A consumer drone brand wants a bare frame kit for a 500-class quadcopter, made for it under contract. Its buyers are hobbyists who fit their own motors, speed controllers, flight controller and battery, hang a camera gimbal underneath, and land on grass. They build with hand tools and a soldering iron, and they break things, so a damaged landing leg must be cheap and quick to replace. The finished craft weighs up to 1.8 kg and flies outdoors, in damp and sun, from −5 to 40 °C.

The owner must be able to shift the battery fore and aft to balance the craft, without tools, and it must then stay put. The kit must also distribute battery current to the four speed controllers.

| Item | Target or limit |
|---|---|
| Volume | 20,000 kits a year |
| Factory price, packed | at most US$12, tooling apart |
| Kit mass | at most 450 g |
| Size without motors and propellers | at most 425 × 425 × 220 mm |
| Propellers | up to 12 in, at least 25 mm between tips |
| Motors | 22xx outrunners, M3 on 16 × 19 mm, up to 25 mm; 10 N thrust each |
| Supply | 14.8 V, 54 A in all, 13.4 A per controller; XT60 plug, pins 7.2 mm apart |
| Battery | 0.5 kg, held by a 20 mm strap |
| Balance adjustment | craft's balance point moves at least 5 mm each way; battery holds against 1 g |
| Gimbal | 175 g, clamps to two 10 mm tubes at 60 mm centres; 40 mm of free tube, 120 mm clear below |
| Landing, each foot | 55 N up; or 20 N up with 10 N across |
| Standing | does not tip on a 30° bank |
| Leg replacement | under 5 minutes |

## Design

**1. Motor spacing lies between propellers and box**

Two 12 in propellers with 25 mm between tips need 330 mm between neighbouring motors, a 467 mm diagonal. The 425 mm box, less a 43 mm motor pad, allows 540 mm. I take 480 mm. Neighbours stand 339 mm apart and the plan is 382 mm square. The propellers stay 87 mm from the middle, so electronics on top are clear of them.

**2. Four equal arms between two plates**

A one-piece moulded frame needs a tool nearly 400 mm square, and one crash scraps it all. Arms cut from carbon sheet are light, but strain the price. Four identical moulded arms share one tool and can be replaced singly.

At 10 N thrust the root, 175 mm inboard, sees 1.75 N m. A single 1.6 mm glass-epoxy plate, 38 mm wide at the root, would bend up by about 0.25 rad over 40 mm. Two plates with 21 mm between them take the moment as opposed forces in their own planes: 1.75 N m / 22.6 mm = 77 N each. A landing governs: 55 N × 84.5 mm / 22.6 mm = 206 N, about 13 MPa on average beside the top plate's windows, where FR4 bears some 300. Both can then stay 1.6 mm thick.

**3. An arm that is mostly holes**

The arm is PA6-GF30: a central spine, two side rails and a zigzag of 1.3 mm ribs. It deepens toward the root, where the moment is. A 3 × 140 mm carbon rod is moulded into the spine. At mid-arm it adds 130 GPa × 4.0 mm⁴ = 0.52 N m² to about 2.6 N m² of damp nylon, a fifth more, and moisture does not soften it.

The weakest sections are where the mould's saddles leave only about 4 mm of spine. There 10 N gives about 20 MPa, counting neither rod nor side rails. With mid-arm stiffness all along, the tip would rise about 6 mm at full thrust.

The motor pad is 43 mm across. Its slots take M3 screws from 16 and 19 mm spacing out to 27 mm. The rotor axis leans 3° inward, which costs 0.1 % of lift.

**4. Legs at the roots, feet well out**

Legs under the motors would stand widest, but a landing would then put 55 N × 175 mm = 9.6 N m into each arm root, over five times the flight load. So the legs bolt under the roots.

Straight legs there would tip at about 19°. With the centre of gravity as high as the lower plate, 157 mm, a 30° bank needs feet 128 mm out. The legs bow out to a toe at 156 mm and tip at about 35°.

They are ABS. The landing force grows with the root of leg stiffness, and glass-filled nylon would raise it about 1.6 times. ABS also makes the leg the cheap piece that breaks first.

The foot pries on the head. The arm comes down past the lower plate's edge as a heel and backs the head out to about 77 mm; the screws are at 65 mm. With the bearing force at 75 mm, each of two screws sees 55 × 74.5 / 10 / 2 = 205 N. Spring washers flattened at 0.15 N m give 300 N, or 14 MPa under the plain washer, and follow the ABS as it creeps, at a falling force; if under 205 N is left, the holes need metal sleeves.

**5. The lower plate is the power board**

A separate distribution board adds a piece, fixings and leads. The lower plate is laminate anyway, so it carries plus on its upper copper and minus on its lower. At 54 A each square of 105 µm copper loses 0.48 W; 35 µm would lose 1.4 W. Each arm has a pair of pads beside it, and the short tab takes an XT60 or T plug.

**6. Rails without clamps**

The gimbal fixes two 10 mm tubes at 60 mm centres. Four ring hangers hold them, with their axes 12 mm below the plate. Clamp screws would add pieces and could crush a 1 mm carbon wall. Instead, rubber grommets moulded with a 9.2 mm bore are squeezed from a 2.15 mm wall to 1.75 mm. The 240 mm tubes stand out about 49 mm past the grommets.

**7. A battery tray that slides and stays**

A battery on top would take the flight controller's place. Underneath, on a tray that rides the same rails, it balances the craft by sliding. A thumbscrew can be forgotten, so the tray holds by friction.

Four acetal bushes each have a spring clasp that presses the tube with about 20 N. At friction 0.25 they hold 4 × 5 = 20 N against 5 N of battery. Pushed at the battery, 54 mm below rails whose bushes stand 71 mm apart, the tray does not jam: 2 × 0.25 × 54 / 71 = 0.38, well under 1. It slides at about 35 N.

Travel is 21 mm each way, ended by the grommets. That shifts the balance point 0.5 × 21 / 1.8 = 5.8 mm.

**Making, at 20,000 kits a year**

- Arms, legs, hangers, brackets and bushes: injection moulded in steel tools. Each arm is shot round its rod, which leaves saddle and pin holes; 80,000 arms pay for that tool.
- Legs, hangers and brackets: parted on their middle planes, with one slide for the mounting face.
- Grommets: compression moulded EPDM.
- Plates and tray: FR4, drilled and routed on one board line.
- Battery pad: die-cut self-adhesive foam, 3 mm, so the battery clears 1.8 mm screw heads.
- Bought: two 10 × 8 × 240 mm carbon tubes, four carbon rods, twenty M2.5 brass inserts, twelve M2.5 × 6 screws, eight M2.5 × 12 screws with captive washers, twelve 2.5 × 8 thread-forming screws.

**Assembly and service**

1. Heat-set five inserts in each arm.
2. Hold each arm to the top plate, tab in notch; leave its three screws a turn slack.
3. Snap grommets into hangers and screw the hangers to the lower plate.
4. Lay the frame on its motor pads and drop the lower plate between the heels.
5. Fit each leg's tongue and two screws, then tighten the top screws.
6. Snap the bushes into the brackets, screw on the tray and stick the pad under it.
7. Hold the tray between the hangers and push the rails through, wetted with soapy water.
8. The owner solders controller leads to the pads, ties them under the arm lattice and passes signal leads through the plate windows.

A leg comes off with two screws. Meanwhile the top screws hold its arm, and the other three legs' screws hold the lower plate.

**Check against the brief**

| Target | Verdict |
|---|---|
| Volume | one arm tool has 3 minutes a shot in 4,000 hours a year; its cycle is to be timed |
| Price | not costed, to be quoted against US$12 before release; served by one tool each for arms and legs, the plate as power board, and friction instead of clamps |
| Mass | met, 405 g; full 105 µm copper on both faces would make it 436 g, under 450 g |
| Size | met, 382 × 382 × 197 mm |
| Propeller gap | met, about 32 mm with the lean |
| Motors, 10 N | pattern met; about 20 MPa in the arm; stiffness and vibration to be tested |
| Supply | plug pitch met; copper not in the model yet; heating at 54 A to be tested |
| Battery | strap fits the 40 mm slots; 0.5 kg in a landing to be tested |
| Balance | met, 5.8 mm |
| Holding at 1 g | to be tested; met when new by calculation, 20 N against 5 N, but not shown after creep |
| Gimbal | sizes met: 49 mm of free tube, 140 mm under the tubes and 135 mm under the hangers; but a battery over 115 mm long, as many of 0.5 kg are, needs longer tubes if it is slid toward the gimbal; the rubber's grip on the tubes in a hard landing to be tested |
| Landing | to be tested; I estimate 28 to 29 MPa in ABS that yields near 40, but lower at 40 °C, where thicker flanges may be needed |
| 30° bank | met, 35°, if the centre of gravity is no higher than the lower plate |
| Leg replacement | to be timed |
| Damp, sun, −5 to 40 °C | to be tested; ABS slowly turns brittle in sun, so the legs need a UV-stabilised grade or ASA |

Weak spots still open:

- About 15 N across a foot, or a level landing near 1 m/s, should bring a leg to yield; the brand must say if that is enough.
- A lower plate thicker than nominal lifts the leg's head off the heel and raises its stress. It then bears near 70 mm: 55 × 79.5 / 5 / 2 = 437 N a screw, over the 300 N. The heel must be deepened to suit.
- Clasp grip may fall by half with long creep, which leaves little over 5 N on the thinnest tubes, so the jaws need a steel spring.
- Dry rails are too tight to push in by hand.
- There is no fuse or switch; the battery plug breaks the circuit. Whether a fuse is wanted is to be asked.

design.py (build123d, millimetres) builds the pieces and their assembly, and ends with product, the parts list, where each made piece names the folder of its shop programs. Its other words: bodies: what moves as one, the first standing still; joins: how the copies of a body hold; joints: a tree, each at 0 in the pose drawn; holds_by: the pair that keeps a setting, or hand, or load; flexible: thin and springy; stops: copies that meet at the end of a range; order: each copy with the way it comes from, and how far; show: about six seconds of the product at work; carries: the load of its use; yearly: how many are made in a year; spec: the ratings, loads, sizes and flows of such a product; tools: tool points with their payload.

FILE: design.py
"""S500 quadcopter frame kit: four lattice arms between two glass-epoxy plates, four bowed legs, and a battery tray that slides on two payload rails."""

import functools
from math import cos, radians, sin, sqrt, tan

from build123d import *


# Frame. Arms and legs are drawn along +x, with x measured from the middle of the frame.
WHEELBASE = 480
ARM_ANGLES = (45, 135, 225, 315)
STAND = 157  # floor to the underside of the lower plate
PLATE = 1.6
GAP = 21  # between the plates
DRAFT, RIB_DRAFT = 1, 0.6
LEAD_IN, PLAY = 0.3, 0.1  # chamfer of a mouth or tip; clearance a side where one moulding locates another piece

# Fasteners: ISO 4762 M2.5 into the inserts; into bare nylon WN 1412 K25 thread-forming screws
SCREW_D, SCREW_PITCH, HEAD_D, HEAD_H, KEY = 2.5, 0.45, 4.5, 2.5, 2
TOP_SCREW_L, LEG_SCREW_L, FORMING_SCREW_L = 6, 12, 8
# A leg screw runs free and is turned until its spring washer lies flat: 0.15 N m, 300 N, 14 MPa on the ABS. The spring follows the ABS as it creeps
LEG_WASHERS = ((6, 0.5), (4.8, 0.6))  # diameter and thickness of the captive plain washer and spring washer
PAN_D, PAN_H, FORMING_PITCH, CROSS = 4.4, 1.8, 1.12, (2.6, 0.6, 1.3)  # the cross recess's span, width and depth
CLEAR_D = 2.9  # ISO 273 medium
PILOT_D, PILOT_DEPTH = 2.1, 7.2  # for the thread-forming screws
INSERT_D, INSERT_L, INSERT_HOLE = 3.5, 5, 6
TOP_SCREWS = ((34.5, 0), (64, 15), (64, -15))  # along and across an arm
LEG_SCREWS = ((65, 10), (65, -10))

# Arm; z = 0 is the face that stands on the lower plate
PAD_X, PAD_R, PAD_T = WHEELBASE / 2, 21.5, 4.5
PAD_TOP, PAD_TILT = 37, 3  # the rotor axis leans inward
ARM_TOP = 39
NOSE_X, NOSE_HALF, CORNER_R = 30.5, 4.6, 2
SHOULDER_X, ROOT_HALF = 61, 19.2
WAIST_X, WAIST_HALF, NECK_R = 150, 12.2, 30
SPINE_RISE, SPINE_HALF, SEAT_LEAN = 5, 4.2, 10  # the top plate lies flush behind a step, whose wall leans back to lead it in
HEEL_X, BELLY, BELLY_END_X, BELLY_R = 70.6, (105, 15.4), 224, 0.6  # the underside sweeps up from the heel in an arc, then runs straight to the pad
# The heel comes down past the lower plate's edge. Its lip nests in the corner at the hanger's ear, and its sole backs the outer end of the leg's head
HEEL_END_X, HEEL_END_HALF, LIP_HALF, LIP_TURN, LIP_R = 77.5, 5.2, 12.3, 0.8, 1.8
TONGUE_X, TONGUE = 74, (2.4, 8, 2)  # on the leg's head, in a slot of the heel
TRIANGLE_T = 5
TRIANGLE_WINDOW = ((39, 3.6), (59.5, 13.2))
POST_X, POST_INNER, POST_OUTER, POST_SLIT = 61, 6.3, 13.7, 2.6
ROOT_WALL_X, ROOT_WALL, ROOT_DECK, BOSS_DEPTH = 69.2, 2.8, 4, 7.5
POST_CORE_D, POST_CORE_DEPTH = (3.1, 2.5), 18
WALL_CORE_Y, WALL_CORE_D = 12.6, (2.4, 2)  # cores the corner of post and cross wall from below
ROOF_FALL, ROOF_BLEND = 18, 150  # degrees from the spine down to the side rails; radius of the blends
ROOF_LINE = ((70, 4.6), (104, 0), (192, 0), (226, 3.6))  # x, and how far the fall is eased there
LATTICE_X, BAY, BAYS, CROSS_RIBS, SPINE_ROOT_HALF = 78, 9.3, 15, 4, 5.4
RIB, SIDE_RAIL, WINDOW_R = 1.3, 1.7, 0.5
CHANNEL_X, CHANNEL_W, ROD_COVER = (78.2, 132), 4.9, 1.6  # cores the spine from below
ROD_D, ROD_L, ROD_START, ROD_RISE = 3, 140, (TONGUE_X, 18.1), 6
# In the mould the rod lies in four grooved saddles, the first with a back wall. Two pins press it down, and a third stops its outer end
ROD_PINS, ROD_PIN_D = (97, 172), 1.5
ROD_SADDLES, SADDLE, SADDLE_DROP, ROD_STOP_D = (ROD_START[0], *ROD_PINS, 208), (2, 4.4), 0.4, 2.4
# Motor seat: M3 screws on the 16 x 19 mm pattern of 22xx outrunners, and up to 25 mm
MOTOR_PATTERN, MOTOR_PLAY, MOTOR_SLOT_END, MOTOR_SLOT_W, SHAFT_RELIEF = (16, 19), 0.3, 13.5, 3.6, 8.2
SPOKE, PAD_RIM, PAD_WINDOW_R = 7.6, 4, 1.2
SPOKE_T = 3  # M3 x 6 screws reach 3 into the motor; their heads lie in a recess under the spokes

# Leg; z = 0 is the floor
LEG_W, LEG_WEB, LEG_EDGE_R, FLOOR_R = 12, 4, 0.5, 1
LEG_INNER = ((143, 0), (140, 47), (128.5, 85), (108, 118), (69, 141.5))
LEG_OUTER = ((150.3, 6), (147.5, 49), (137, 88), (120, 124.5), (76.5, 156))
KNEE_R, TOE, SOLE_R = 12, (156, 1.8), 0.8
HEAD_X, HEAD_EAR_X, HEAD_W, HEAD_CORNER = (58.5, HEEL_END_X), (60, 70), 27.5, 2.5
HEAD_T, EAR_FALL = 4, 6  # at the ears' tips; degrees by which they thicken toward the flank
SCREW_SEAT_T, SCREW_SEAT_W, SCREW_SEAT_R = 3.8, 7.4, 0.5
HEAD_CORE_X, HEAD_CORE = 66, (7, 3, 6)  # cores the head from above: length, width, depth
LEG_WINDOW, WINDOW_CORNER = ((70.8, 151.6), (76.4, 151.6), (88.3, 143), (86.4, 138.9), (70.8, 144.7)), 2.2
# A dish round the window, in each flank. It stays inside the outline, so that each strut keeps the leg's whole width; its floor braces the inner strut where it turns
DISH = ((61.4, 152.4), (78.6, 152.4), (90.4, 143.9), (87.2, 136.8), (69.4, 143.2))
DISH_CORNER, DISH_DEPTH, DISH_SLOPE, DISH_BLEND = 3.4, 3.2, 35, 1.8
LEG_RIBS = (((144, 48), 8, 2.2), ((133, 87), 22, 2.2), ((112, 124), 48, 2.4), ((91.5, 138), 62, 10))  # middle, slant, thickness
LEG_BAYS = ((2.3, 1.2), (2.3, 1.2), (2.3, 1.8), (2.8, 2.2))  # flange and corner radius of the pocket below each rib
LEG_CORE_HOLES, LEG_CORE_D, LEG_CORE_DEPTH = ((91.9, 136), (93.5, 139.1)), 2.2, 5.2
BACK_NOTCH_X, BACK_NOTCH_R, BACK_NOTCH_DEPTH = 93.5, 0.9, 0.5  # a shallow round groove across the back

# Top plate
CORNER_X, CORNER_HALF, TOP_WAIST = 68.5, 17.7, 48.6
TAB_X, TAB_HALF, TOP_CORNER_R = 72, (3.2, 2.2), 0.8  # each tab lies in a notch of the same shape, and clocks its arm
TOP_WINDOW = ((38.5, 4.6), (61.2, 16.8))
CROSS_SLOTS = (((24.5, 0), 24.5, 0), ((-24.5, 0), 24.5, 0), ((0, -24.5), 24.5, 90), ((0, 30.3), 13.4, 90))  # middle, length, angle
CROSS_SLOT_W = 3
CABLE_WINDOW, CABLE_WINDOW_Y = (29.5, 14.4), 14.7
SIDE_SLOT, SIDE_SLOT_W = ((43.2, 12.7), (42.2, 0)), 6.2
ARROW = ((0, 2.6), (-6.8, -7), (0, -5), (6.8, -7))

# Lower plate, which is the power board
LOWER_OUTLINE = ((28, -96.5, 4), (28, -71, 3), (41, -71, 2), (41, -58.5, 2), (59, -40.5, 3),
                 (59, 40.5, 3), (41, 58.5, 2), (41, 71, 2), (28.7, 71, 3), (28.7, 103, 3))  # x, y, corner radius
LOWER_WINDOW, LOWER_WINDOW_Y = (21.5, 14), 46.7
STRAP_SLOTS = (((0, 0), 39, 3.2), ((9, 0), 29, 3.2), ((-9, 0), 29, 3.2),
               ((0, 79), 38.5, 3.4), ((17.3, 77.8), 41, 4), ((-17.3, 77.8), 41, 4))  # middle, length, width
LEAD_HOLE, LEAD_HOLE_D = (-45, 0), 13.5
HANGER_Y, SPARE_HANGER_Y, HANGER_SCREW_X, PEG_HOLE_D = 66, 24.5, 7.1, 4.4
ACCESSORY_HOLES = (*((s * x, y) for s in (1, -1) for x in (31.4, 56.5) for y in (-11.3, 16.2)), (-30.2, 0))
ESC_PAD, ESC_PAD_D = ((44.4, 30.4), (27, 40.7)), 5.5  # a pair beside each arm
BATTERY_PADS, BATTERY_PAD = ((45.7, 14.7), (45.7, -12.2)), (10.5, 6)  # plus, minus
XT60_HOLES, XT60_D = ((9, -74.2), (9, -81.4)), 4.5  # XT60 plug, 7.2 mm pitch; plus, minus
T_PLUG_SLOTS = (((-9.5, -74), (6, 2)), ((-9.5, -80.2), (2, 4.6)))  # T plug; plus, minus

# Payload rails: the usual gimbal mount of 10 mm tubes at 60 mm centres
RAIL_D, RAIL_BORE, RAIL_L, RAIL_PITCH, RAIL_DROP = 10, 8, 240, 60, 12
HANGER_W, HANGER_T, HANGER_R, HANGER_BORE = 20, 5.5, 9.4, 13.5
PEG_D, PEG_H = 4, 1.4
HANGER_RECESS = (8, 2.2, 1.3)
GROMMET_D, GROMMET_LIP, GROMMET_BORE = 15.5, 2.4, 9.2  # as moulded; the rail squeezes the wall against the hanger's eye, and this grip alone holds it

# Battery tray and its brackets; a bracket's z = 0 is the rails' axis
TRAY_L, TRAY_W, TRAY_T, TRAY_R = 100, 38, 2, 4
TRAY_WAIST, TRAY_WAIST_Y = 32, (22, 27)
TRAY_SLOT_X, TRAY_SLOT = 11.5, (40, 3)
FOAM_T, FOAM_HOLE_D = 3, 6  # keeps the battery off the screw heads
TRAY_DROP, BRACKET_Y, BRACKET_SCREW_X = 32, 35.5, 12
BRACKET_T, BAR_H, BOSS_H, BOSS_X = 5.5, 3.6, 8.6, (9, 17)
EYE_D, EYE_BORE = 15.2, 12
# A tray bush is a slit acetal sleeve that snaps into the eye and runs on the rail, with a spring clasp on its inner end.
# At friction 0.25 the four clasps hold with 20 N, against 5 N of battery; pushed by the battery, 54 mm under the rails, the tray slides at 35 N
BUSH_D, BUSH_LIP, BUSH_BORE, BUSH_SLIT = 13.2, 1.2, 10.4, 5  # the slit is still open while the barb passes through the eye
SNAP_ROOM, BARB_LAND = 0.25, 0.2  # with the flange seated, the barb stands clear of the eye and clicks in over the scatter of both mouldings
CLASP_BORE, CLASP_WALL, CLASP_L = 9.6, 1.4, 5  # as moulded; the rail springs each jaw 0.4 open, at 0.65 % strain, and is pressed with 20 N
CLASP_GAP, CLASP_BRIDGE, CLASP_RAMP = 1.2, 5, 0.8
STRUT, SLIT_R = 3.2, 0.6
STRUTS = (((11, -25), (24.5, -2.4)), ((15.4, -26.5), (32.8, -5.2)))

STEP_X = CORNER_X + PLAY
DECK_Z = STAND + PLATE
TOP_Z = DECK_Z + GAP
RAIL_Z = STAND - RAIL_DROP
TRAY_Z = RAIL_Z - TRAY_DROP - TRAY_T
BUSH_L = BRACKET_T + 2 * BUSH_LIP
CLASP_SHIFT = (RAIL_D - CLASP_BORE) / 2  # the clasp's back lies on the rail and centres the sleeve, so that only its jaws bend
TRAY_TRAVEL = HANGER_Y - HANGER_T / 2 - GROMMET_LIP - BRACKET_Y - BUSH_L / 2
HANGERS = [(sx * RAIL_PITCH / 2, sy * HANGER_Y) for sy in (-1, 1) for sx in (-1, 1)]
EYES = [(sx * RAIL_PITCH / 2, sy * BRACKET_Y) for sy in (-1, 1) for sx in (-1, 1)]
TRAY_HOLES = [(sx * BRACKET_SCREW_X, sy * BRACKET_Y) for sy in (-1, 1) for sx in (-1, 1)]
UP = (Align.CENTER, Align.CENTER, Align.MIN)
DOWN = (Align.CENTER, Align.CENTER, Align.MAX)


def turned(point, angle):
    x, y, a = *point, radians(angle)
    return x * cos(a) - y * sin(a), x * sin(a) + y * cos(a)


def at_each_arm(points):
    return [turned(p, a) for a in ARM_ANGLES for p in points]


def both_sides(points):
    """The points below the x axis, and back along their mirror images."""
    return [(x, -y) for x, y in points] + [(x, y) for x, y in reversed(points)]


def nearest(sketch, point):
    return sketch.vertices().sort_by_distance((*point, 0))[0]


def spine_z(x):
    return GAP + PLATE + (x - STEP_X) * tan(radians(SPINE_RISE))


def pad_z(x):
    return PAD_TOP + (x - PAD_X) * tan(radians(PAD_TILT))


def rod_z(x):
    return ROD_START[1] + (x - ROD_START[0]) * tan(radians(ROD_RISE))


def belly_z(x):
    """The straight part of the arm's underside."""
    return BELLY[1] + (x - BELLY[0]) * (pad_z(BELLY_END_X) - PAD_T - BELLY[1]) / (BELLY_END_X - BELLY[0])


def half_width(x):
    """The flank is one arc from the shoulder to the waist, and straight from there."""
    run, rise = WAIST_X - SHOULDER_X, ROOT_HALF - WAIST_HALF
    radius = (run**2 + rise**2) / (2 * rise)
    return WAIST_HALF + radius - sqrt(radius**2 - max(WAIST_X - x, 0) ** 2)


ROD_PLACE = Pos(ROD_START[0], 0, ROD_START[1]) * Rot(0, 90 - ROD_RISE, 0)


@functools.cache
def above_arm(reach=50):
    """All that lies above the arm: plate seat, notch, spine, the falls to each side and the motor seat."""
    x0, x1, top = NOSE_X - reach, PAD_X + PAD_R + reach, ARM_TOP + reach
    crest_x = (pad_z(0) - spine_z(0)) / (tan(radians(SPINE_RISE)) - tan(radians(PAD_TILT)))
    with BuildPart() as room:
        with BuildSketch(Plane.XZ):
            Polygon((x0, GAP), (SHOULDER_X, GAP), (SHOULDER_X, spine_z(SHOULDER_X)), (crest_x, spine_z(crest_x)), (x1, pad_z(x1)), (x1, top), (x0, top), align=None)
        extrude(amount=reach, both=True)
        with BuildSketch(Plane.XY.offset(GAP)) as seat:
            Polygon(*both_sides(((NOSE_X, reach + 1), (STEP_X, reach + 1), (STEP_X, TAB_HALF[0] + PLAY), (TAB_X + PLAY, TAB_HALF[1] + PLAY))), align=None)
            fillet(seat.vertices(), TOP_CORNER_R)
        extrude(amount=1.5 * PLATE, taper=-SEAT_LEAN)
        for side in (1, -1):
            with BuildSketch(Plane.XZ.offset(-side * SPINE_HALF)) as fall:
                line = [(x, spine_z(x) + ease) for x, ease in ROOF_LINE]
                Polygon(*line, (line[-1][0], top), (line[0][0], top), align=None)
                fillet([nearest(fall, p) for p in line[1:-1]], ROOF_BLEND)
            extrude(amount=(PAD_R - SPINE_HALF) / cos(radians(ROOF_FALL)), dir=(0, side * cos(radians(ROOF_FALL)), -sin(radians(ROOF_FALL))))
    return room.part


def lattice_cells():
    """The triangles between the centre lines of the ribs on the +y side."""
    spine = lambda x: (x, SPINE_HALF - RIB / 2)
    rail = lambda x: (x, half_width(x) - SIDE_RAIL + RIB / 2 - (ARM_TOP - belly_z(x)) * tan(radians(DRAFT)))
    first = ROOT_WALL_X + ROOT_WALL - RIB / 2
    xs = [LATTICE_X + k * BAY for k in range(BAYS + 1)]
    foot = (first, SPINE_ROOT_HALF)
    cells = [(foot, rail(xs[0]), rail(first)), (foot, (xs[0], foot[1]), rail(xs[0]))]
    for k, x in enumerate(xs[:-1]):
        apex, base = (spine, rail) if k % 2 == 0 else (rail, spine)
        if k >= CROSS_RIBS:
            cells.append((apex(x), base(x + BAY), base(x - BAY)))
        else:
            cells += [(apex(x), base(x + way * BAY), base(x)) for way in (1, -1) if k or way > 0]
    return cells


@functools.cache
def make_arm():
    neck_x = PAD_X - sqrt((PAD_R + NECK_R) ** 2 - (WAIST_HALF + NECK_R) ** 2)
    share = PAD_R / (PAD_R + NECK_R)
    neck_end = (PAD_X + (neck_x - PAD_X) * share, (WAIST_HALF + NECK_R) * share)
    deep = ARM_TOP + 1
    with BuildPart() as arm:
        # Plan, drafted downward from the top face
        with BuildSketch(Plane.XY.offset(ARM_TOP).rotated((180, 0, 0))) as plan:
            with BuildLine():
                for s in (1, -1):
                    Line((NOSE_X, s * NOSE_HALF), (SHOULDER_X, s * ROOT_HALF))
                    TangentArc((WAIST_X, s * WAIST_HALF), (SHOULDER_X, s * ROOT_HALF), tangent=(-1, 0))
                    Line((WAIST_X, s * WAIST_HALF), (neck_x, s * WAIST_HALF))
                    TangentArc((neck_x, s * WAIST_HALF), (neck_end[0], s * neck_end[1]), tangent=(1, 0))
                ThreePointArc(neck_end, (PAD_X + PAD_R, 0), (neck_end[0], -neck_end[1]))
                Line((NOSE_X, NOSE_HALF), (NOSE_X, -NOSE_HALF))
            make_face()
            fillet([nearest(plan, p) for p in both_sides(((NOSE_X, NOSE_HALF), (SHOULDER_X, ROOT_HALF)))], CORNER_R)
        extrude(amount=deep, taper=DRAFT)
        add(above_arm(), mode=Mode.SUBTRACT)

        # Underside: the open triangle, the posts' feet, the belly and the pad
        end_x, under = PAD_X + 2 * PAD_R, GAP - TRIANGLE_T
        with BuildSketch(Plane.XZ):
            with BuildLine():
                belly = Line(BELLY, (BELLY_END_X, belly_z(BELLY_END_X)))
                TangentArc(BELLY, (HEEL_X, 0), tangent=-(belly % 0))
                Polyline((HEEL_X, 0), (POST_X, 0), (POST_X - under * tan(radians(DRAFT)), under), (0, under), (0, -5), (end_x, -5), (end_x, pad_z(end_x) - PAD_T), belly @ 1)
            make_face()
        extrude(amount=2 * PAD_R, both=True, mode=Mode.SUBTRACT)
        soles = arm.faces().filter_by(lambda f: f.normal_at().Z < -0.5 and f.center().X > HEEL_X)
        fillet([e for e in soles.edges() if abs(e.center().Y) > 1 or e.center().X > PAD_X], BELLY_R)

        # Heel
        with BuildSketch() as heel:
            lip_end = (HEEL_X + LIP_TURN, LIP_HALF + LIP_TURN)
            Polygon(*both_sides(((HEEL_X, LIP_HALF), lip_end, (TONGUE_X - 1, lip_end[1]), (HEEL_END_X, HEEL_END_HALF))), align=None)
            fillet(heel.vertices().group_by(Axis.X)[0], LIP_R)
        extrude(amount=BOSS_DEPTH, taper=-DRAFT)
        extrude(heel.sketch, -PLATE, taper=SEAT_LEAN)

        # Root: window of the triangle, and recesses that leave two posts on a cross wall
        with BuildSketch(Plane.XY.offset(under - 1)) as window:
            Polygon(*both_sides(TRIANGLE_WINDOW), align=None)
            fillet(window.vertices(), 1.5)
        extrude(amount=TRIANGLE_T + 2, taper=DRAFT, mode=Mode.SUBTRACT)
        with BuildSketch(Plane.XY.offset(-1)):
            with Locations((POST_X, 0)):
                RectangleRounded(2 * (ROOT_WALL_X - POST_X), 2 * POST_INNER, 1)
        extrude(amount=GAP - ROOT_DECK + 1, taper=DRAFT, mode=Mode.SUBTRACT)
        with BuildSketch(Plane.XY.offset(-1)):
            with Locations(*[(POST_X, s * (POST_OUTER + POST_SLIT / 2)) for s in (1, -1)]):
                RectangleRounded(2 * (ROOT_WALL_X - POST_X - WALL_CORE_D[1]), POST_SLIT, 0.8)
        extrude(amount=GAP - BOSS_DEPTH + 1, taper=RIB_DRAFT, mode=Mode.SUBTRACT)

        # Lattice
        for cell in lattice_cells():
            x0, x1 = min(x for x, _ in cell), max(x for x, _ in cell)
            floor = min(belly_z(x0), BELLY[1] * (x0 - HEEL_X) / (BELLY[0] - HEEL_X)) - (1 + PLATE * (x0 < HEEL_END_X))
            with BuildSketch(Plane.XY.offset(floor)) as opening:
                Polygon(*cell, align=None)
                offset(amount=-RIB / 2, kind=Kind.INTERSECTION)
                fillet(opening.vertices(), WINDOW_R)
                mirror(about=Plane.XZ)
            extrude(amount=spine_z(x1) + 0.5 - floor, dir=(0, 0, 1), taper=RIB_DRAFT, mode=Mode.SUBTRACT)

        # Channel under the spine, and the slot for the leg's tongue
        with BuildPart(mode=Mode.SUBTRACT):
            with BuildSketch(Plane.XY.offset(-PLATE)):
                with Locations((sum(CHANNEL_X) / 2, 0)):
                    SlotOverall(CHANNEL_X[1] - CHANNEL_X[0], CHANNEL_W)
                with Locations((TONGUE_X, 0)):
                    RectangleRounded(TONGUE[0] + 2 * PLAY, TONGUE[1] + 2 * PLAY, WINDOW_R)
            extrude(amount=deep, taper=RIB_DRAFT)
            ceiling = Plane((ROD_START[0], 0, ROD_START[1] - ROD_D / 2 - ROD_COVER), z_dir=(-sin(radians(ROD_RISE)), 0, cos(radians(ROD_RISE))))
            split(bisect_by=ceiling, keep=Keep.BOTTOM)

        # Motor pad: four windows, four slotted spokes and the shaft relief
        with BuildSketch(Plane((PAD_X, 0, PAD_TOP - PAD_T - 2))) as pad:
            Circle(PAD_R - PAD_RIM)
            for angle in (45, -45):
                Rectangle(2 * PAD_R, SPOKE, rotation=angle, mode=Mode.SUBTRACT)
            fillet(pad.vertices(), PAD_WINDOW_R)
            Circle(SHAFT_RELIEF / 2)
            for angle, pattern in zip((45, 135), MOTOR_PATTERN):
                start = pattern / 2 - MOTOR_PLAY
                with PolarLocations((start + MOTOR_SLOT_END) / 2, 2, angle):
                    SlotCenterToCenter(MOTOR_SLOT_END - start, MOTOR_SLOT_W)
        extrude(amount=2 * PAD_T, taper=RIB_DRAFT, mode=Mode.SUBTRACT)
        with Locations(Pos(PAD_X, 0, PAD_TOP - SPOKE_T) * Rot(0, -PAD_TILT, 0)):
            Cone(PAD_R - PAD_RIM + 1.6, PAD_R - PAD_RIM + 0.4, PAD_T - SPOKE_T + 0.5, align=DOWN, mode=Mode.SUBTRACT)

        # Seats of the inserts
        for seat, points in ((Plane.XY.offset(GAP), TOP_SCREWS), (Plane.XY.rotated((180, 0, 0)), LEG_SCREWS)):
            with Locations(seat), Locations(*points):
                Cylinder(INSERT_D / 2, INSERT_HOLE, align=DOWN, mode=Mode.SUBTRACT)
                Cone(INSERT_D / 2, INSERT_D / 2 + LEAD_IN, LEAD_IN, align=DOWN, mode=Mode.SUBTRACT)
        with Locations(*LEG_SCREWS):
            Cone(POST_CORE_D[0] / 2, POST_CORE_D[1] / 2, POST_CORE_DEPTH, align=UP, mode=Mode.SUBTRACT)
        with Locations((ROOT_WALL_X, WALL_CORE_Y), (ROOT_WALL_X, -WALL_CORE_Y)):
            Cone(WALL_CORE_D[0] / 2, WALL_CORE_D[1] / 2, POST_CORE_DEPTH, align=UP, mode=Mode.SUBTRACT)

        # Room of the carbon rod, and the holes left by the saddles and pins that hold it in the mould
        with Locations(ROD_PLACE):
            Cylinder(ROD_D / 2, ROD_L, align=UP, mode=Mode.SUBTRACT)
        for x in ROD_SADDLES:
            with BuildSketch(Plane((x, 0, rod_z(x) - SADDLE_DROP))):
                RectangleRounded(*SADDLE, WINDOW_R)
            extrude(amount=-2 * ROD_D, taper=-RIB_DRAFT, mode=Mode.SUBTRACT)
        for x, d in (*[(x, ROD_PIN_D) for x in ROD_PINS], (ROD_START[0] + ROD_L * cos(radians(ROD_RISE)), ROD_STOP_D)):
            with Locations((x, 0, rod_z(x))):
                Cylinder(d / 2, 2 * ROD_D, align=UP, mode=Mode.SUBTRACT)
    return arm.part


@functools.cache
def leg_profile():
    with BuildSketch() as profile:
        with BuildLine():
            shin = ThreePointArc(*LEG_INNER[:3])
            thigh = TangentArc(LEG_INNER[2], LEG_INNER[3], tangent=shin % 1)
            TangentArc(LEG_INNER[3], LEG_INNER[4], tangent=thigh % 1)
            Polyline(LEG_INNER[4], (HEAD_X[0] + 1, STAND - HEAD_T - 0.6), (HEAD_X[0] + 1, LEG_OUTER[4][1]), LEG_OUTER[4], LEG_OUTER[3])
            back = ThreePointArc(*LEG_OUTER[:3])
            TangentArc(LEG_OUTER[2], LEG_OUTER[3], tangent=back % 1)
            Polyline(LEG_OUTER[0], TOE, (TOE[0], 0), LEG_INNER[0])
        make_face()
        fillet(nearest(profile, LEG_OUTER[3]), KNEE_R)
        fillet([nearest(profile, p) for p in (LEG_INNER[4], LEG_OUTER[0])], 3)
        fillet([nearest(profile, p) for p in (TOE, (TOE[0], 0), LEG_INNER[0])], SOLE_R)
    return profile.sketch


def leg_pocket(bay):
    """The room between the flanges and two ribs, counted from the foot."""
    flange, radius = LEG_BAYS[bay]
    with BuildSketch() as rooms:
        add(leg_profile())
        offset(amount=-flange - radius, kind=Kind.INTERSECTION)
        for middle, slant, thick in LEG_RIBS[:bay + 1]:
            with Locations(middle):
                Rectangle(2 * LEG_W, thick + 2 * radius, rotation=slant, mode=Mode.SUBTRACT)
    with BuildSketch() as pocket:
        add(rooms.faces().sort_by(Axis.Y)[-2])
        offset(amount=radius)
    return pocket.sketch


@functools.cache
def make_leg():
    pockets = [leg_pocket(bay) for bay in range(len(LEG_BAYS))]
    flank = Plane.XZ.offset(LEG_W / 2)
    with BuildPart() as leg:
        # One half of the I-section, drafted from the middle plane
        with BuildSketch(Plane.XZ):
            add(leg_profile())
        extrude(amount=LEG_W / 2, taper=RIB_DRAFT)
        fillet(leg.faces().sort_by(Axis.Y)[0].edges(), LEG_EDGE_R)
        with BuildPart(mode=Mode.SUBTRACT) as cores:
            with BuildSketch(flank):
                add(pockets)
            extrude(amount=-(LEG_W - LEG_WEB) / 2, taper=DRAFT)
            fillet(cores.edges().group_by(Axis.Y)[-1], FLOOR_R)
        with BuildSketch(flank):
            with Locations(*LEG_CORE_HOLES):
                Circle(LEG_CORE_D / 2)
        extrude(amount=-LEG_CORE_DEPTH, taper=DRAFT, mode=Mode.SUBTRACT)
        with BuildPart(mode=Mode.SUBTRACT) as dish:
            with BuildSketch(flank) as mouth:
                Polygon(*DISH, align=None)
                fillet(mouth.vertices(), DISH_CORNER)
            extrude(amount=-DISH_DEPTH, taper=DISH_SLOPE)
            fillet(dish.edges().group_by(Axis.Y)[-1], DISH_BLEND)
        with BuildSketch(flank) as window:
            Polygon(*LEG_WINDOW, align=None)
            fillet(window.vertices(), WINDOW_CORNER)
            knee, shoulder = map(Vector, LEG_OUTER[3:])
            back = (knee - shoulder).normalized()
            with Locations(shoulder + back * (BACK_NOTCH_X - shoulder.X) / back.X + back.rotate(Axis.Z, 90) * (BACK_NOTCH_R - BACK_NOTCH_DEPTH)):
                Circle(BACK_NOTCH_R)
        extrude(amount=-LEG_W / 2, taper=DRAFT, mode=Mode.SUBTRACT)

        # Head, which lies under the lower plate and the arm's heel
        with BuildSketch(Plane.XY.offset(STAND), mode=Mode.PRIVATE) as head:
            lean = LEG_W / 2 * tan(radians(DRAFT))
            Polygon((HEAD_X[0], 0), (HEAD_X[0] + lean, -LEG_W / 2 - lean), *[(x, -HEAD_W / 2) for x in HEAD_EAR_X], (HEAD_X[1] - lean, -LEG_W / 2 - lean), (HEAD_X[1], 0), align=None)
            fillet(head.vertices().group_by(Axis.Y)[0], HEAD_CORNER)
        with BuildPart():
            with BuildSketch(Plane.YZ.offset(HEAD_X[0])):
                root = STAND - HEAD_T - (HEAD_W - LEG_W) / 2 * tan(radians(EAR_FALL))
                Polygon((0, STAND), (-HEAD_W / 2, STAND), (-HEAD_W / 2, STAND - HEAD_T), (-LEG_W / 2, root), (0, root - lean), align=None)
            extrude(amount=HEAD_X[1] - HEAD_X[0], dir=(1, 0, 0))
            extrude(head.sketch, 2 * HEAD_T, dir=(0, 0, -1), mode=Mode.INTERSECT)
            with BuildPart(mode=Mode.SUBTRACT) as seat:
                with BuildSketch(Plane.XY.offset(STAND - SCREW_SEAT_T)):
                    x, y = LEG_SCREWS[1]
                    SlotCenterPoint((x, y - HEAD_D), (x, y), SCREW_SEAT_W)
                extrude(amount=HEAD_T, dir=(0, 0, -1))
                fillet(seat.edges().group_by(Axis.Z)[-1], SCREW_SEAT_R)
        mirror(about=Plane.XZ)
        with Locations(*[(x, y, STAND) for x, y in LEG_SCREWS]):
            Cylinder(CLEAR_D / 2, HEAD_T, align=DOWN, mode=Mode.SUBTRACT)
        with BuildPart(mode=Mode.SUBTRACT) as core:
            with BuildSketch(Plane((HEAD_CORE_X, 0, STAND))):
                SlotOverall(*HEAD_CORE[:2])
            extrude(amount=-HEAD_CORE[2], taper=DRAFT)
            fillet(core.edges().group_by(Axis.Z)[0], FLOOR_R)
        with BuildSketch(Plane((TONGUE_X, 0, STAND))):
            RectangleRounded(*TONGUE[:2], WINDOW_R + PLAY)
        extrude(amount=TONGUE[2], taper=DRAFT)
        chamfer(leg.edges().group_by(Axis.Z)[-1], LEAD_IN)
    return leg.part


@functools.cache
def top_plate_outline():
    """What the router cuts of the top plate."""
    edge = both_sides(((CORNER_X, CORNER_HALF), (CORNER_X, TAB_HALF[0]), (TAB_X, TAB_HALF[1])))
    with BuildSketch() as plate:
        with BuildLine():
            for a in ARM_ANGLES:
                Polyline(*[turned(p, a) for p in edge])
                ThreePointArc(turned(edge[-1], a), turned((TOP_WAIST, 0), a + 45), turned(edge[0], a + 90))
        make_face()
        fillet(plate.vertices(), TOP_CORNER_R)
        with BuildSketch(mode=Mode.PRIVATE) as window:
            Polygon(*both_sides(TOP_WINDOW), align=None)
            fillet(window.vertices(), 3)
        with PolarLocations(0, len(ARM_ANGLES), ARM_ANGLES[0]):
            add(window.sketch, mode=Mode.SUBTRACT)
        for middle, length, angle in CROSS_SLOTS:
            with Locations(middle):
                SlotOverall(length, CROSS_SLOT_W, rotation=angle, mode=Mode.SUBTRACT)
        with Locations((0, CABLE_WINDOW_Y)):
            RectangleRounded(*CABLE_WINDOW, 2.5, mode=Mode.SUBTRACT)
        (x, y), crown = SIDE_SLOT
        for s in (1, -1):
            SlotArc(Edge.make_three_point_arc((s * x, -y), (s * crown[0], 0), (s * x, y)), SIDE_SLOT_W, mode=Mode.SUBTRACT)
        with BuildSketch(mode=Mode.SUBTRACT) as arrow:
            Polygon(*ARROW, align=None)
            fillet(arrow.vertices(), 0.6)
    return plate.sketch


TOP_HOLES = [(p, CLEAR_D) for p in at_each_arm(TOP_SCREWS)]


def make_top_plate():
    with BuildPart() as plate:
        extrude(top_plate_outline(), PLATE, dir=(0, 0, 1))
        with Locations(*[p for p, _ in TOP_HOLES]):
            Hole(CLEAR_D / 2)
    return plate.part


@functools.cache
def lower_plate_outline():
    """What the router cuts of the lower plate."""
    corners = [*LOWER_OUTLINE, *[(-x, y, r) for x, y, r in reversed(LOWER_OUTLINE)]]
    with BuildSketch() as plate:
        Polygon(*[(x, y) for x, y, _ in corners], align=None)
        for x, y, r in corners:
            fillet(nearest(plate, (x, y)), r)
        with Locations((0, LOWER_WINDOW_Y), (0, -LOWER_WINDOW_Y)):
            RectangleRounded(*LOWER_WINDOW, 3.5, mode=Mode.SUBTRACT)
        for middle, length, width in STRAP_SLOTS:
            with Locations(middle):
                SlotOverall(length, width, rotation=90, mode=Mode.SUBTRACT)
        with Locations(LEAD_HOLE):
            Circle(LEAD_HOLE_D / 2, mode=Mode.SUBTRACT)
    return plate.sketch


HANGER_ROWS = [(sx * RAIL_PITCH / 2, sy * y) for sx in (1, -1) for sy in (1, -1) for y in (HANGER_Y, SPARE_HANGER_Y)]
LOWER_HOLES = [*[(p, CLEAR_D) for p in (*at_each_arm(LEG_SCREWS), *ACCESSORY_HOLES)],
               *[((x + s * HANGER_SCREW_X, y), CLEAR_D) for x, y in HANGER_ROWS for s in (1, -1)],
               *[(p, PEG_HOLE_D) for p in HANGER_ROWS]]


def make_lower_plate():
    with BuildPart() as plate:
        extrude(lower_plate_outline(), PLATE, dir=(0, 0, 1))
        with BuildSketch():
            for point, d in LOWER_HOLES:
                with Locations(point):
                    Circle(d / 2)
            with Locations(*XT60_HOLES):
                Circle(XT60_D / 2)
            for point, (w, h) in T_PLUG_SLOTS:
                with Locations(point):
                    SlotOverall(max(w, h), min(w, h), rotation=90 * (h > w))
        extrude(amount=PLATE, mode=Mode.SUBTRACT)
    return plate.part


TRAY_SIDE = both_sides(((TRAY_W / 2, TRAY_L / 2), (TRAY_W / 2, TRAY_WAIST_Y[1]), (TRAY_WAIST / 2, TRAY_WAIST_Y[0])))
TRAY_CORNERS = [*TRAY_SIDE, *[(-x, y) for x, y in reversed(TRAY_SIDE)]]


@functools.cache
def tray_outline():
    """The outline and strap slots of the tray, and of its pad."""
    with BuildSketch() as tray:
        Polygon(*TRAY_CORNERS, align=None)
        fillet(tray.vertices(), TRAY_R)
        with Locations((TRAY_SLOT_X, 0), (-TRAY_SLOT_X, 0)):
            SlotOverall(*TRAY_SLOT, rotation=90, mode=Mode.SUBTRACT)
    return tray.sketch


def make_tray():
    with BuildPart() as tray:
        extrude(tray_outline(), TRAY_T, dir=(0, 0, 1))
        with Locations(*TRAY_HOLES):
            Hole(CLEAR_D / 2)
    return tray.part


def make_battery_pad():
    with BuildPart() as pad:
        extrude(tray_outline(), FOAM_T, dir=(0, 0, 1))
        with Locations(*TRAY_HOLES):
            Hole(FOAM_HOLE_D / 2)
    return pad.part


@functools.cache
def make_hanger():
    """z = 0 is the face that lies against the lower plate."""
    face = Plane.XZ.offset(HANGER_T / 2)
    with BuildPart() as hanger:
        with BuildSketch(Plane.XZ):
            with BuildLine():
                Polyline((HANGER_R, -RAIL_DROP), (HANGER_W / 2, 1), (-HANGER_W / 2, 1), (-HANGER_R, -RAIL_DROP))
                ThreePointArc((-HANGER_R, -RAIL_DROP), (0, -RAIL_DROP - HANGER_R), (HANGER_R, -RAIL_DROP))
            make_face()
        extrude(amount=HANGER_T / 2, taper=DRAFT)
        split(bisect_by=Plane.XY, keep=Keep.BOTTOM)
        with BuildSketch(face):
            with Locations((0, -(RAIL_DROP - HANGER_BORE / 2) / 2)):
                SlotOverall(*HANGER_RECESS[:2])
        extrude(amount=-HANGER_RECESS[2], taper=2 * DRAFT, mode=Mode.SUBTRACT)
        with Locations(face), Locations((0, -RAIL_DROP)):
            CounterSinkHole(HANGER_BORE / 2, HANGER_BORE / 2 + LEAD_IN, counter_sink_angle=90)
        mirror(about=Plane.XZ)
        Cylinder(PEG_D / 2, PEG_H, align=UP)
        chamfer(hanger.edges().sort_by(Axis.Z)[-1], LEAD_IN)
        with Locations((HANGER_SCREW_X, 0), (-HANGER_SCREW_X, 0)):
            Cylinder(PILOT_D / 2, PILOT_DEPTH, align=DOWN, mode=Mode.SUBTRACT)
            Cone(PILOT_D / 2, PILOT_D / 2 + LEAD_IN, LEAD_IN, align=DOWN, mode=Mode.SUBTRACT)
    return hanger.part


@functools.cache
def make_grommet():
    bore, groove, lip, inner, outer = GROMMET_BORE / 2, HANGER_BORE / 2, GROMMET_D / 2, HANGER_T / 2, HANGER_T / 2 + GROMMET_LIP
    with BuildPart() as grommet:
        with BuildSketch(Plane.XZ) as section:
            Polygon(*both_sides(((bore, outer), (lip, outer), (lip, inner), (groove, inner))), align=None)
            fillet([nearest(section, (lip, s * outer)) for s in (1, -1)], 1.4)
            chamfer([nearest(section, (bore, s * outer)) for s in (1, -1)], 2 * LEAD_IN)
        revolve(axis=Axis.Z)
    return grommet.part


@functools.cache
def make_tray_bracket():
    eye, seat = (RAIL_PITCH / 2, 0), -TRAY_DROP
    with BuildSketch() as profile:
        with Locations((-1, seat - 1)):
            Rectangle(BOSS_X[1] + 1, BAR_H + 1, align=Align.MIN)
        with Locations((BOSS_X[0], seat)):
            Rectangle(BOSS_X[1] - BOSS_X[0], BOSS_H, align=Align.MIN)
        for foot, top in STRUTS:
            SlotCenterPoint(((foot[0] + top[0]) / 2, (foot[1] + top[1]) / 2), top, STRUT)
        with Locations(eye):
            Circle(EYE_D / 2)
    outline = profile.face()
    face = Plane.XZ.offset(BRACKET_T / 2)
    with BuildPart() as bracket:
        # One quarter, drafted from the middle plane
        with BuildSketch(Plane.XZ):
            add(Face(outline.outer_wire()))
        extrude(amount=BRACKET_T / 2, taper=DRAFT)
        with BuildSketch(face) as slits:
            add([Face(w) for w in outline.inner_wires()])
            offset(amount=-SLIT_R, kind=Kind.INTERSECTION)
            offset(amount=SLIT_R)
        extrude(amount=-BRACKET_T / 2, taper=DRAFT, mode=Mode.SUBTRACT)
        split(bisect_by=Plane.XY.offset(seat), keep=Keep.TOP)
        split(bisect_by=Plane.YZ, keep=Keep.TOP)
        with Locations(face), Locations(eye):
            CounterSinkHole(EYE_BORE / 2, EYE_BORE / 2 + LEAD_IN, counter_sink_angle=90)
        mirror(about=Plane.YZ)
        mirror(about=Plane.XZ)
        with Locations(*[(s * BRACKET_SCREW_X, 0, seat) for s in (1, -1)]):
            Cylinder(PILOT_D / 2, PILOT_DEPTH, align=UP, mode=Mode.SUBTRACT)
            Cone(PILOT_D / 2 + LEAD_IN, PILOT_D / 2, LEAD_IN, align=UP, mode=Mode.SUBTRACT)
    return bracket.part


def bush_bore(beyond=1):
    """The room inside a tray bush: the sleeve's bore, a ramp, and the clasp's bore, with a lead-in at each mouth."""
    bore, grip, top = BUSH_BORE / 2, CLASP_BORE / 2, BUSH_L / 2
    root, end = -top - CLASP_GAP, -top - CLASP_GAP - CLASP_L
    with BuildPart() as room:
        with Locations((0, 0, top)):
            Cylinder(bore + LEAD_IN, beyond, align=UP)
            Cone(bore, bore + LEAD_IN, LEAD_IN, align=DOWN)
            Cylinder(bore, top - root, align=DOWN)
        with BuildSketch(Plane.XY.offset(root)):
            Circle(bore)
        with BuildSketch(Plane((0, CLASP_SHIFT, root - CLASP_RAMP))):
            Circle(grip)
        loft()
        with Locations((0, CLASP_SHIFT, end)):
            Cylinder(grip, CLASP_L - CLASP_RAMP, align=UP)
            Cone(grip + LEAD_IN, grip, LEAD_IN, align=UP)
            Cylinder(grip + LEAD_IN, beyond, align=DOWN)
    return room.part


@functools.cache
def make_tray_bush():
    """The barb is toward +z, the clasp toward -z and the slit toward -y."""
    seat, lip, inner, outer = EYE_BORE / 2, BUSH_D / 2, BRACKET_T / 2, BUSH_L / 2
    catch = inner + SNAP_ROOM
    with BuildPart() as bush:
        with BuildSketch(Plane.XZ):
            Polygon((0, outer), (seat, outer), (lip, catch + BARB_LAND), (lip, catch), (seat, catch), (seat, -inner), (lip, -inner), (lip, -outer), (0, -outer), align=None)
        revolve(axis=Axis.Z)
        with Locations((0, CLASP_SHIFT, -outer)):
            Cylinder(CLASP_BORE / 2 + CLASP_WALL, CLASP_GAP + CLASP_L, align=DOWN)
        add(bush_bore(), mode=Mode.SUBTRACT)
        with Locations((0, -lip, outer)):
            Box(BUSH_SLIT, BUSH_D, BUSH_L + CLASP_GAP + CLASP_L, align=DOWN, mode=Mode.SUBTRACT)
        # A cross slot frees the clasp's two jaws, and leaves a bridge at their back
        with BuildSketch(Plane.XY.offset(-outer)):
            Circle(lip + 1)
            with Locations((0, lip)):
                Rectangle(CLASP_BRIDGE, BUSH_D, mode=Mode.SUBTRACT)
        extrude(amount=-CLASP_GAP, mode=Mode.SUBTRACT)
    return bush.part


def make_rail():
    with BuildPart() as rail:
        Cylinder(RAIL_D / 2, RAIL_L)
        chamfer(rail.edges().filter_by(GeomType.CIRCLE), LEAD_IN)
        Hole(RAIL_BORE / 2)
    return rail.part


def make_arm_rod():
    with BuildPart() as rod:
        Cylinder(ROD_D / 2, ROD_L, align=UP)
    return rod.part


def make_insert():
    with BuildPart() as insert:
        Cylinder(INSERT_D / 2, INSERT_L, align=DOWN)
        Hole(SCREW_D / 2)
    return insert.part


def make_screw(length, washers=()):
    stack = sum(thick for _, thick in washers)
    with BuildPart() as screw:
        Cylinder(HEAD_D / 2, stack + HEAD_H, align=UP)
        Cylinder(SCREW_D / 2, length - stack, align=DOWN)
        chamfer(screw.edges().sort_by(Axis.Z)[-1], 0.2)
        chamfer(screw.edges().sort_by(Axis.Z)[0], 0.3)
        z = 0
        for d, thick in washers:  # they turn loosely under the head, but are drawn flat and as one with the screw
            with Locations((0, 0, z)):
                Cylinder(d / 2, thick, align=UP)
            z += thick
        with BuildSketch(Plane.XY.offset(stack + HEAD_H)):
            RegularPolygon(KEY / 2, 6, major_radius=False)
        extrude(amount=-0.55 * HEAD_H, mode=Mode.SUBTRACT)
    return screw.part


def make_forming_screw():
    span, width, depth = CROSS
    with BuildPart() as screw:
        Cylinder(PAN_D / 2, PAN_H, align=UP)
        Cylinder(SCREW_D / 2, FORMING_SCREW_L, align=DOWN)
        fillet(screw.edges().sort_by(Axis.Z)[-1], 0.8)
        chamfer(screw.edges().sort_by(Axis.Z)[0], 0.3)
        with BuildSketch(Plane.XY.offset(PAN_H)):
            Rectangle(span, width)
            Rectangle(width, span)
        extrude(amount=-depth, mode=Mode.SUBTRACT)
    return screw.part


def names(piece, *numbers):
    return [f"{piece}-{n}" for n in numbers]


def every(piece, count):
    return names(piece, *range(1, count + 1))


def arm_steps(k):
    """Arm k comes out of the mould with its rod, and takes three inserts from above and two from below."""
    return {"group": f"arm {k}", "steps": [
        {"put": [f"Arm rod-{k}"]},
        {"put": [f"Arm-{k}"], "from": [0, 0, 1], "travel": 30},  # it comes from no side, but is shot round the rod
        {"put": names("Insert", 3 * k - 2, 3 * k - 1, 3 * k), "from": [0, 0, 1], "travel": 10},
        {"put": names("Insert", 11 + 2 * k, 12 + 2 * k), "from": [0, 0, -1], "travel": 10}]}


def hanger_steps(k):
    way = [0, -1 if k < 3 else 1, 0]
    return {"group": f"hanger {k}", "steps": [{"put": [f"Hanger-{k}"]}, {"put": [f"Grommet-{k}"], "from": way, "travel": 15}]}


def bracket_steps(k):
    return {"group": f"bracket {k}", "steps": [
        {"put": [f"Tray bracket-{k}"]}, {"put": names("Tray bush", 2 * k - 1, 2 * k), "from": [0, 1 if k == 1 else -1, 0], "travel": 15}]}

FOUR = range(1, 5)
FEET = [(*turned(((LEG_INNER[0][0] + TOE[0]) / 2, 0), a), 0) for a in ARM_ANGLES]
PAD_CENTRES = [(*turned((PAD_X, 0), a), DECK_Z + PAD_TOP) for a in ARM_ANGLES]

if __name__ == "__main__":
    arm, rod, insert, leg = make_arm(), make_arm_rod(), make_insert(), make_leg()
    hanger, grommet, rail, bracket, bush = make_hanger(), make_grommet(), make_rail(), make_tray_bracket(), make_tray_bush()
    top_screw, leg_screw, forming_screw = make_screw(TOP_SCREW_L), make_screw(LEG_SCREW_L, LEG_WASHERS), make_forming_screw()
    arm_places = [Pos(0, 0, DECK_Z) * Rot(0, 0, a) for a in ARM_ANGLES]
    flipped, lengthwise = Rot(180, 0, 0), Rot(90, 0, 0)
    assembly = Compound(children=[
        Pos(0, 0, STAND) * make_lower_plate(),  # Lower plate-1
        Pos(0, 0, TOP_Z) * make_top_plate(),  # Top plate-1
        *[place * arm for place in arm_places],  # Arm
        *[place * ROD_PLACE * rod for place in arm_places],  # Arm rod
        *[Pos(*p, TOP_Z) * insert for p in at_each_arm(TOP_SCREWS)],  # Insert
        *[Pos(*p, DECK_Z) * flipped * insert for p in at_each_arm(LEG_SCREWS)],  # Insert
        *[Rot(0, 0, a) * leg for a in ARM_ANGLES],  # Leg
        *[Pos(*p, TOP_Z + PLATE) * top_screw for p in at_each_arm(TOP_SCREWS)],  # Top screw
        *[Pos(*p, STAND - SCREW_SEAT_T) * flipped * leg_screw for p in at_each_arm(LEG_SCREWS)],  # Leg screw
        *[Pos(*p, STAND) * hanger for p in HANGERS],  # Hanger
        *[Pos(*p, RAIL_Z) * lengthwise * grommet for p in HANGERS],  # Grommet
        *[Pos(x + s * HANGER_SCREW_X, y, DECK_Z) * forming_screw for x, y in HANGERS for s in (-1, 1)],  # Forming screw
        *[Pos(s * RAIL_PITCH / 2, 0, RAIL_Z) * lengthwise * rail for s in (-1, 1)],  # Rail
        *[Pos(0, s * BRACKET_Y, RAIL_Z) * bracket for s in (-1, 1)],  # Tray bracket
        *[Pos(x, y, RAIL_Z) * Rot(0, 0, 180 * (y > 0)) * lengthwise * bush for x, y in EYES],  # Tray bush
        Pos(0, 0, TRAY_Z) * make_tray(),  # Tray-1
        Pos(0, 0, TRAY_Z - FOAM_T) * make_battery_pad(),  # Battery pad-1
        *[Pos(*p, TRAY_Z) * flipped * forming_screw for p in TRAY_HOLES],  # Forming screw
    ])

# The kit is sold without motors, controllers, battery or leads, so it has no drives and no cables.
# Its one supply rail is the lower plate: 11.1 to 14.8 V and 54 A from the battery pads (or an XT60 or T plug on the short tab),
# plus on the upper copper and minus on the lower, to a pair of pads beside each arm, 13.4 A for each speed controller.
# The plate has no fuse or switch: the builder's battery plug breaks the circuit, and the controllers cut off a flat pack.
product = {
    "name": "S500 quadcopter frame kit",
    "yearly": 20000,
    "pieces": {
        "Lower plate": {"folder": "lower_plate", "material": "FR4", "finish": "black plastic"},
        "Top plate": {"folder": "top_plate", "material": "FR4", "finish": "black plastic"},
        "Arm": {"folder": "arm", "material": "PA6-GF30", "finish": "black plastic"},
        "Leg": {"folder": "leg", "material": "ABS", "finish": "black plastic"},
        "Hanger": {"folder": "hanger", "material": "PA6-GF30", "finish": "black plastic"},
        "Grommet": {"folder": "grommet", "material": "rubber EPDM", "finish": "black rubber"},
        "Tray bracket": {"folder": "tray_bracket", "material": "PA6-GF30", "finish": "black plastic"},
        "Tray bush": {"folder": "tray_bush", "material": "acetal (POM)", "finish": "black plastic", "flexible": True},
        "Tray": {"folder": "tray", "material": "FR4", "finish": "black plastic"},
        "Battery pad": {"folder": "battery_pad", "material": "foam", "finish": "black rubber"},  # self-adhesive EVA sheet
        "Rail": {"bought": f"carbon fibre tube {RAIL_D} x {RAIL_BORE} x {RAIL_L}", "material": "carbon fibre", "finish": "black plastic", "grams": 11},
        "Arm rod": {"bought": f"pultruded carbon fibre rod {ROD_D} x {ROD_L}", "material": "carbon fibre", "finish": "black plastic", "grams": 1.5},
        "Insert": {"bought": f"INSERT M2.5x{INSERT_L}"},
        "Top screw": {"bought": f"ISO4762 M2.5x{TOP_SCREW_L} with nylon patch", "finish": "blackened steel"},
        "Leg screw": {"bought": f"socket head sems screw M2.5 x {LEG_SCREW_L} with captive spring washer and plain washer", "material": "steel", "finish": "blackened steel", "grams": 0.8,
                      "threads": [{"male": True, "d": SCREW_D, "pitch": SCREW_PITCH, "from": [0, 0, 0], "to": [0, 0, sum(thick for _, thick in LEG_WASHERS) - LEG_SCREW_L]}]},
        "Forming screw": {"bought": f"pan head thread-forming screw for plastics WN 1412 K25 x {FORMING_SCREW_L}", "material": "steel", "finish": "blackened steel", "grams": 0.4,
                          "threads": [{"male": True, "d": SCREW_D, "pitch": -FORMING_PITCH, "from": [0, 0, 0], "to": [0, 0, -FORMING_SCREW_L]}]},
    },
    "bodies": {"frame": ["Lower plate-1"], "tray": ["Tray-1", "Battery pad-1", *every("Tray bracket", 2), *every("Tray bush", 4), *names("Forming screw", 9, 10, 11, 12)]},
    "joins": [
        *[[f"Arm-{k}", f"Arm rod-{k}", "overmould"] for k in FOUR],
        # The inserts are knurled 0.4 over their holes and melted in with a hot tip; they are drawn plain, at the holes' size
        *[[i, f"Arm-{k}", "press"] for k in FOUR for i in names("Insert", 3 * k - 2, 3 * k - 1, 3 * k, 11 + 2 * k, 12 + 2 * k)],
        *[[f"Grommet-{k}", f"Hanger-{k}", "snap"] for k in FOUR],
        *[[f"Rail-{2 - k % 2}", f"Grommet-{k}", "press"] for k in FOUR],
        *[[f"Tray bush-{k}", f"Tray bracket-{(k + 1) // 2}", "snap"] for k in FOUR],
        ["Battery pad-1", "Tray-1", "glue"],
    ],
    "joints": [{"name": "tray slide", "type": "slide", "on": "frame", "moves": "tray", "at": [RAIL_PITCH / 2, 0, RAIL_Z], "axis": [0, 1, 0],
                "range": [-TRAY_TRAVEL, TRAY_TRAVEL], "holds_by": ["Tray bush-1", "Rail-1"]}],  # all four bushes grip alike
    "stops": [{"joint": "tray slide", "at": -TRAY_TRAVEL, "between": ["Tray bush-1", "Grommet-1"]},
              {"joint": "tray slide", "at": TRAY_TRAVEL, "between": ["Tray bush-3", "Grommet-3"]}],
    "order": [
        # Each arm is held up to the top plate, tab in notch; its screws stay a turn slack until the leg screws have started
        {"put": ["Top plate-1"]},
        *[step for k in FOUR for step in (
            arm_steps(k),
            {"put": [f"@arm {k}"], "from": [0, 0, -1], "travel": 30},
            {"put": names("Top screw", 3 * k - 2, 3 * k - 1, 3 * k), "from": [0, 0, 1], "travel": 15})],
        # The plate's holes set the hangers' spacing before the rails go in
        {"group": "deck", "steps": [
            {"put": ["Lower plate-1"]},
            *[step for k in FOUR for step in (
                hanger_steps(k),
                {"put": [f"@hanger {k}"], "from": [0, 0, -1], "travel": 20},
                {"put": names("Forming screw", 2 * k - 1, 2 * k), "from": [0, 0, 1], "travel": 15})]]},
        # From here on the frame lies on its motor pads: the deck drops between the four lips, and each leg's tongue into its heel
        {"put": ["@deck"], "from": [0, 0, -1], "travel": 30},
        *[step for k in FOUR for step in (
            {"put": [f"Leg-{k}"], "from": [0, 0, -1], "travel": 30},
            {"put": names("Leg screw", 2 * k - 1, 2 * k), "from": [0, 0, -1], "travel": 15})],
        {"group": "tray", "steps": [
            {"put": ["Tray-1"]},
            *[step for k in (1, 2) for step in (bracket_steps(k), {"put": [f"@bracket {k}"], "from": [0, 0, 1], "travel": 20})],
            {"put": names("Forming screw", 9, 10, 11, 12), "from": [0, 0, -1], "travel": 15},
            {"put": ["Battery pad-1"], "from": [0, 0, -1], "travel": 10}]},
        # The tray is held between the hangers while each rail, wetted with soapy water, is pushed through a grommet, two bushes and a grommet
        {"put": ["@tray"], "from": [0, 0, -1], "travel": 60},
        {"put": every("Rail", 2), "from": [0, -1, 0], "travel": 200},
    ],
    "tools": [{"on": "Tray-1", "at": [0, 0, TRAY_Z], "payload_kg": 0.5}],  # no tool, but the battery that is strapped under the tray
    "carries": [{"on": ["Tray-1"], "newtons": 5}, {"on": every("Rail", 2), "newtons": 1.75}, {"on": ["Top plate-1"], "newtons": 8}],
    "show": [{"move": {"tray slide": -TRAY_TRAVEL}, "seconds": 1.5}, {"move": {"tray slide": TRAY_TRAVEL}, "seconds": 3}, {"move": {"tray slide": 0}, "seconds": 1.5}],
    "spec": {"grams": 405, "size": [385, 385, 190], "volts": 14.8,
             "loads": [*[{"on": f"Arm-{k}", "newtons": 10, "way": [0, 0, 1], "at": PAD_CENTRES[k - 1]} for k in FOUR],  # full thrust
                       # A level landing of 1.8 kg at 0.7 m/s, on legs of 11 N/mm; and a touchdown with drift, 20 N up and 10 N across a leg
                       *[{"on": f"Leg-{k}", "newtons": 55, "way": [0, 0, 1], "at": FEET[k - 1]} for k in FOUR],
                       *[{"on": f"Leg-{k}", "newtons": 22.4, "way": [*turned((0, 0.5), ARM_ANGLES[k - 1]), 1], "at": FEET[k - 1]} for k in FOUR]]},
}
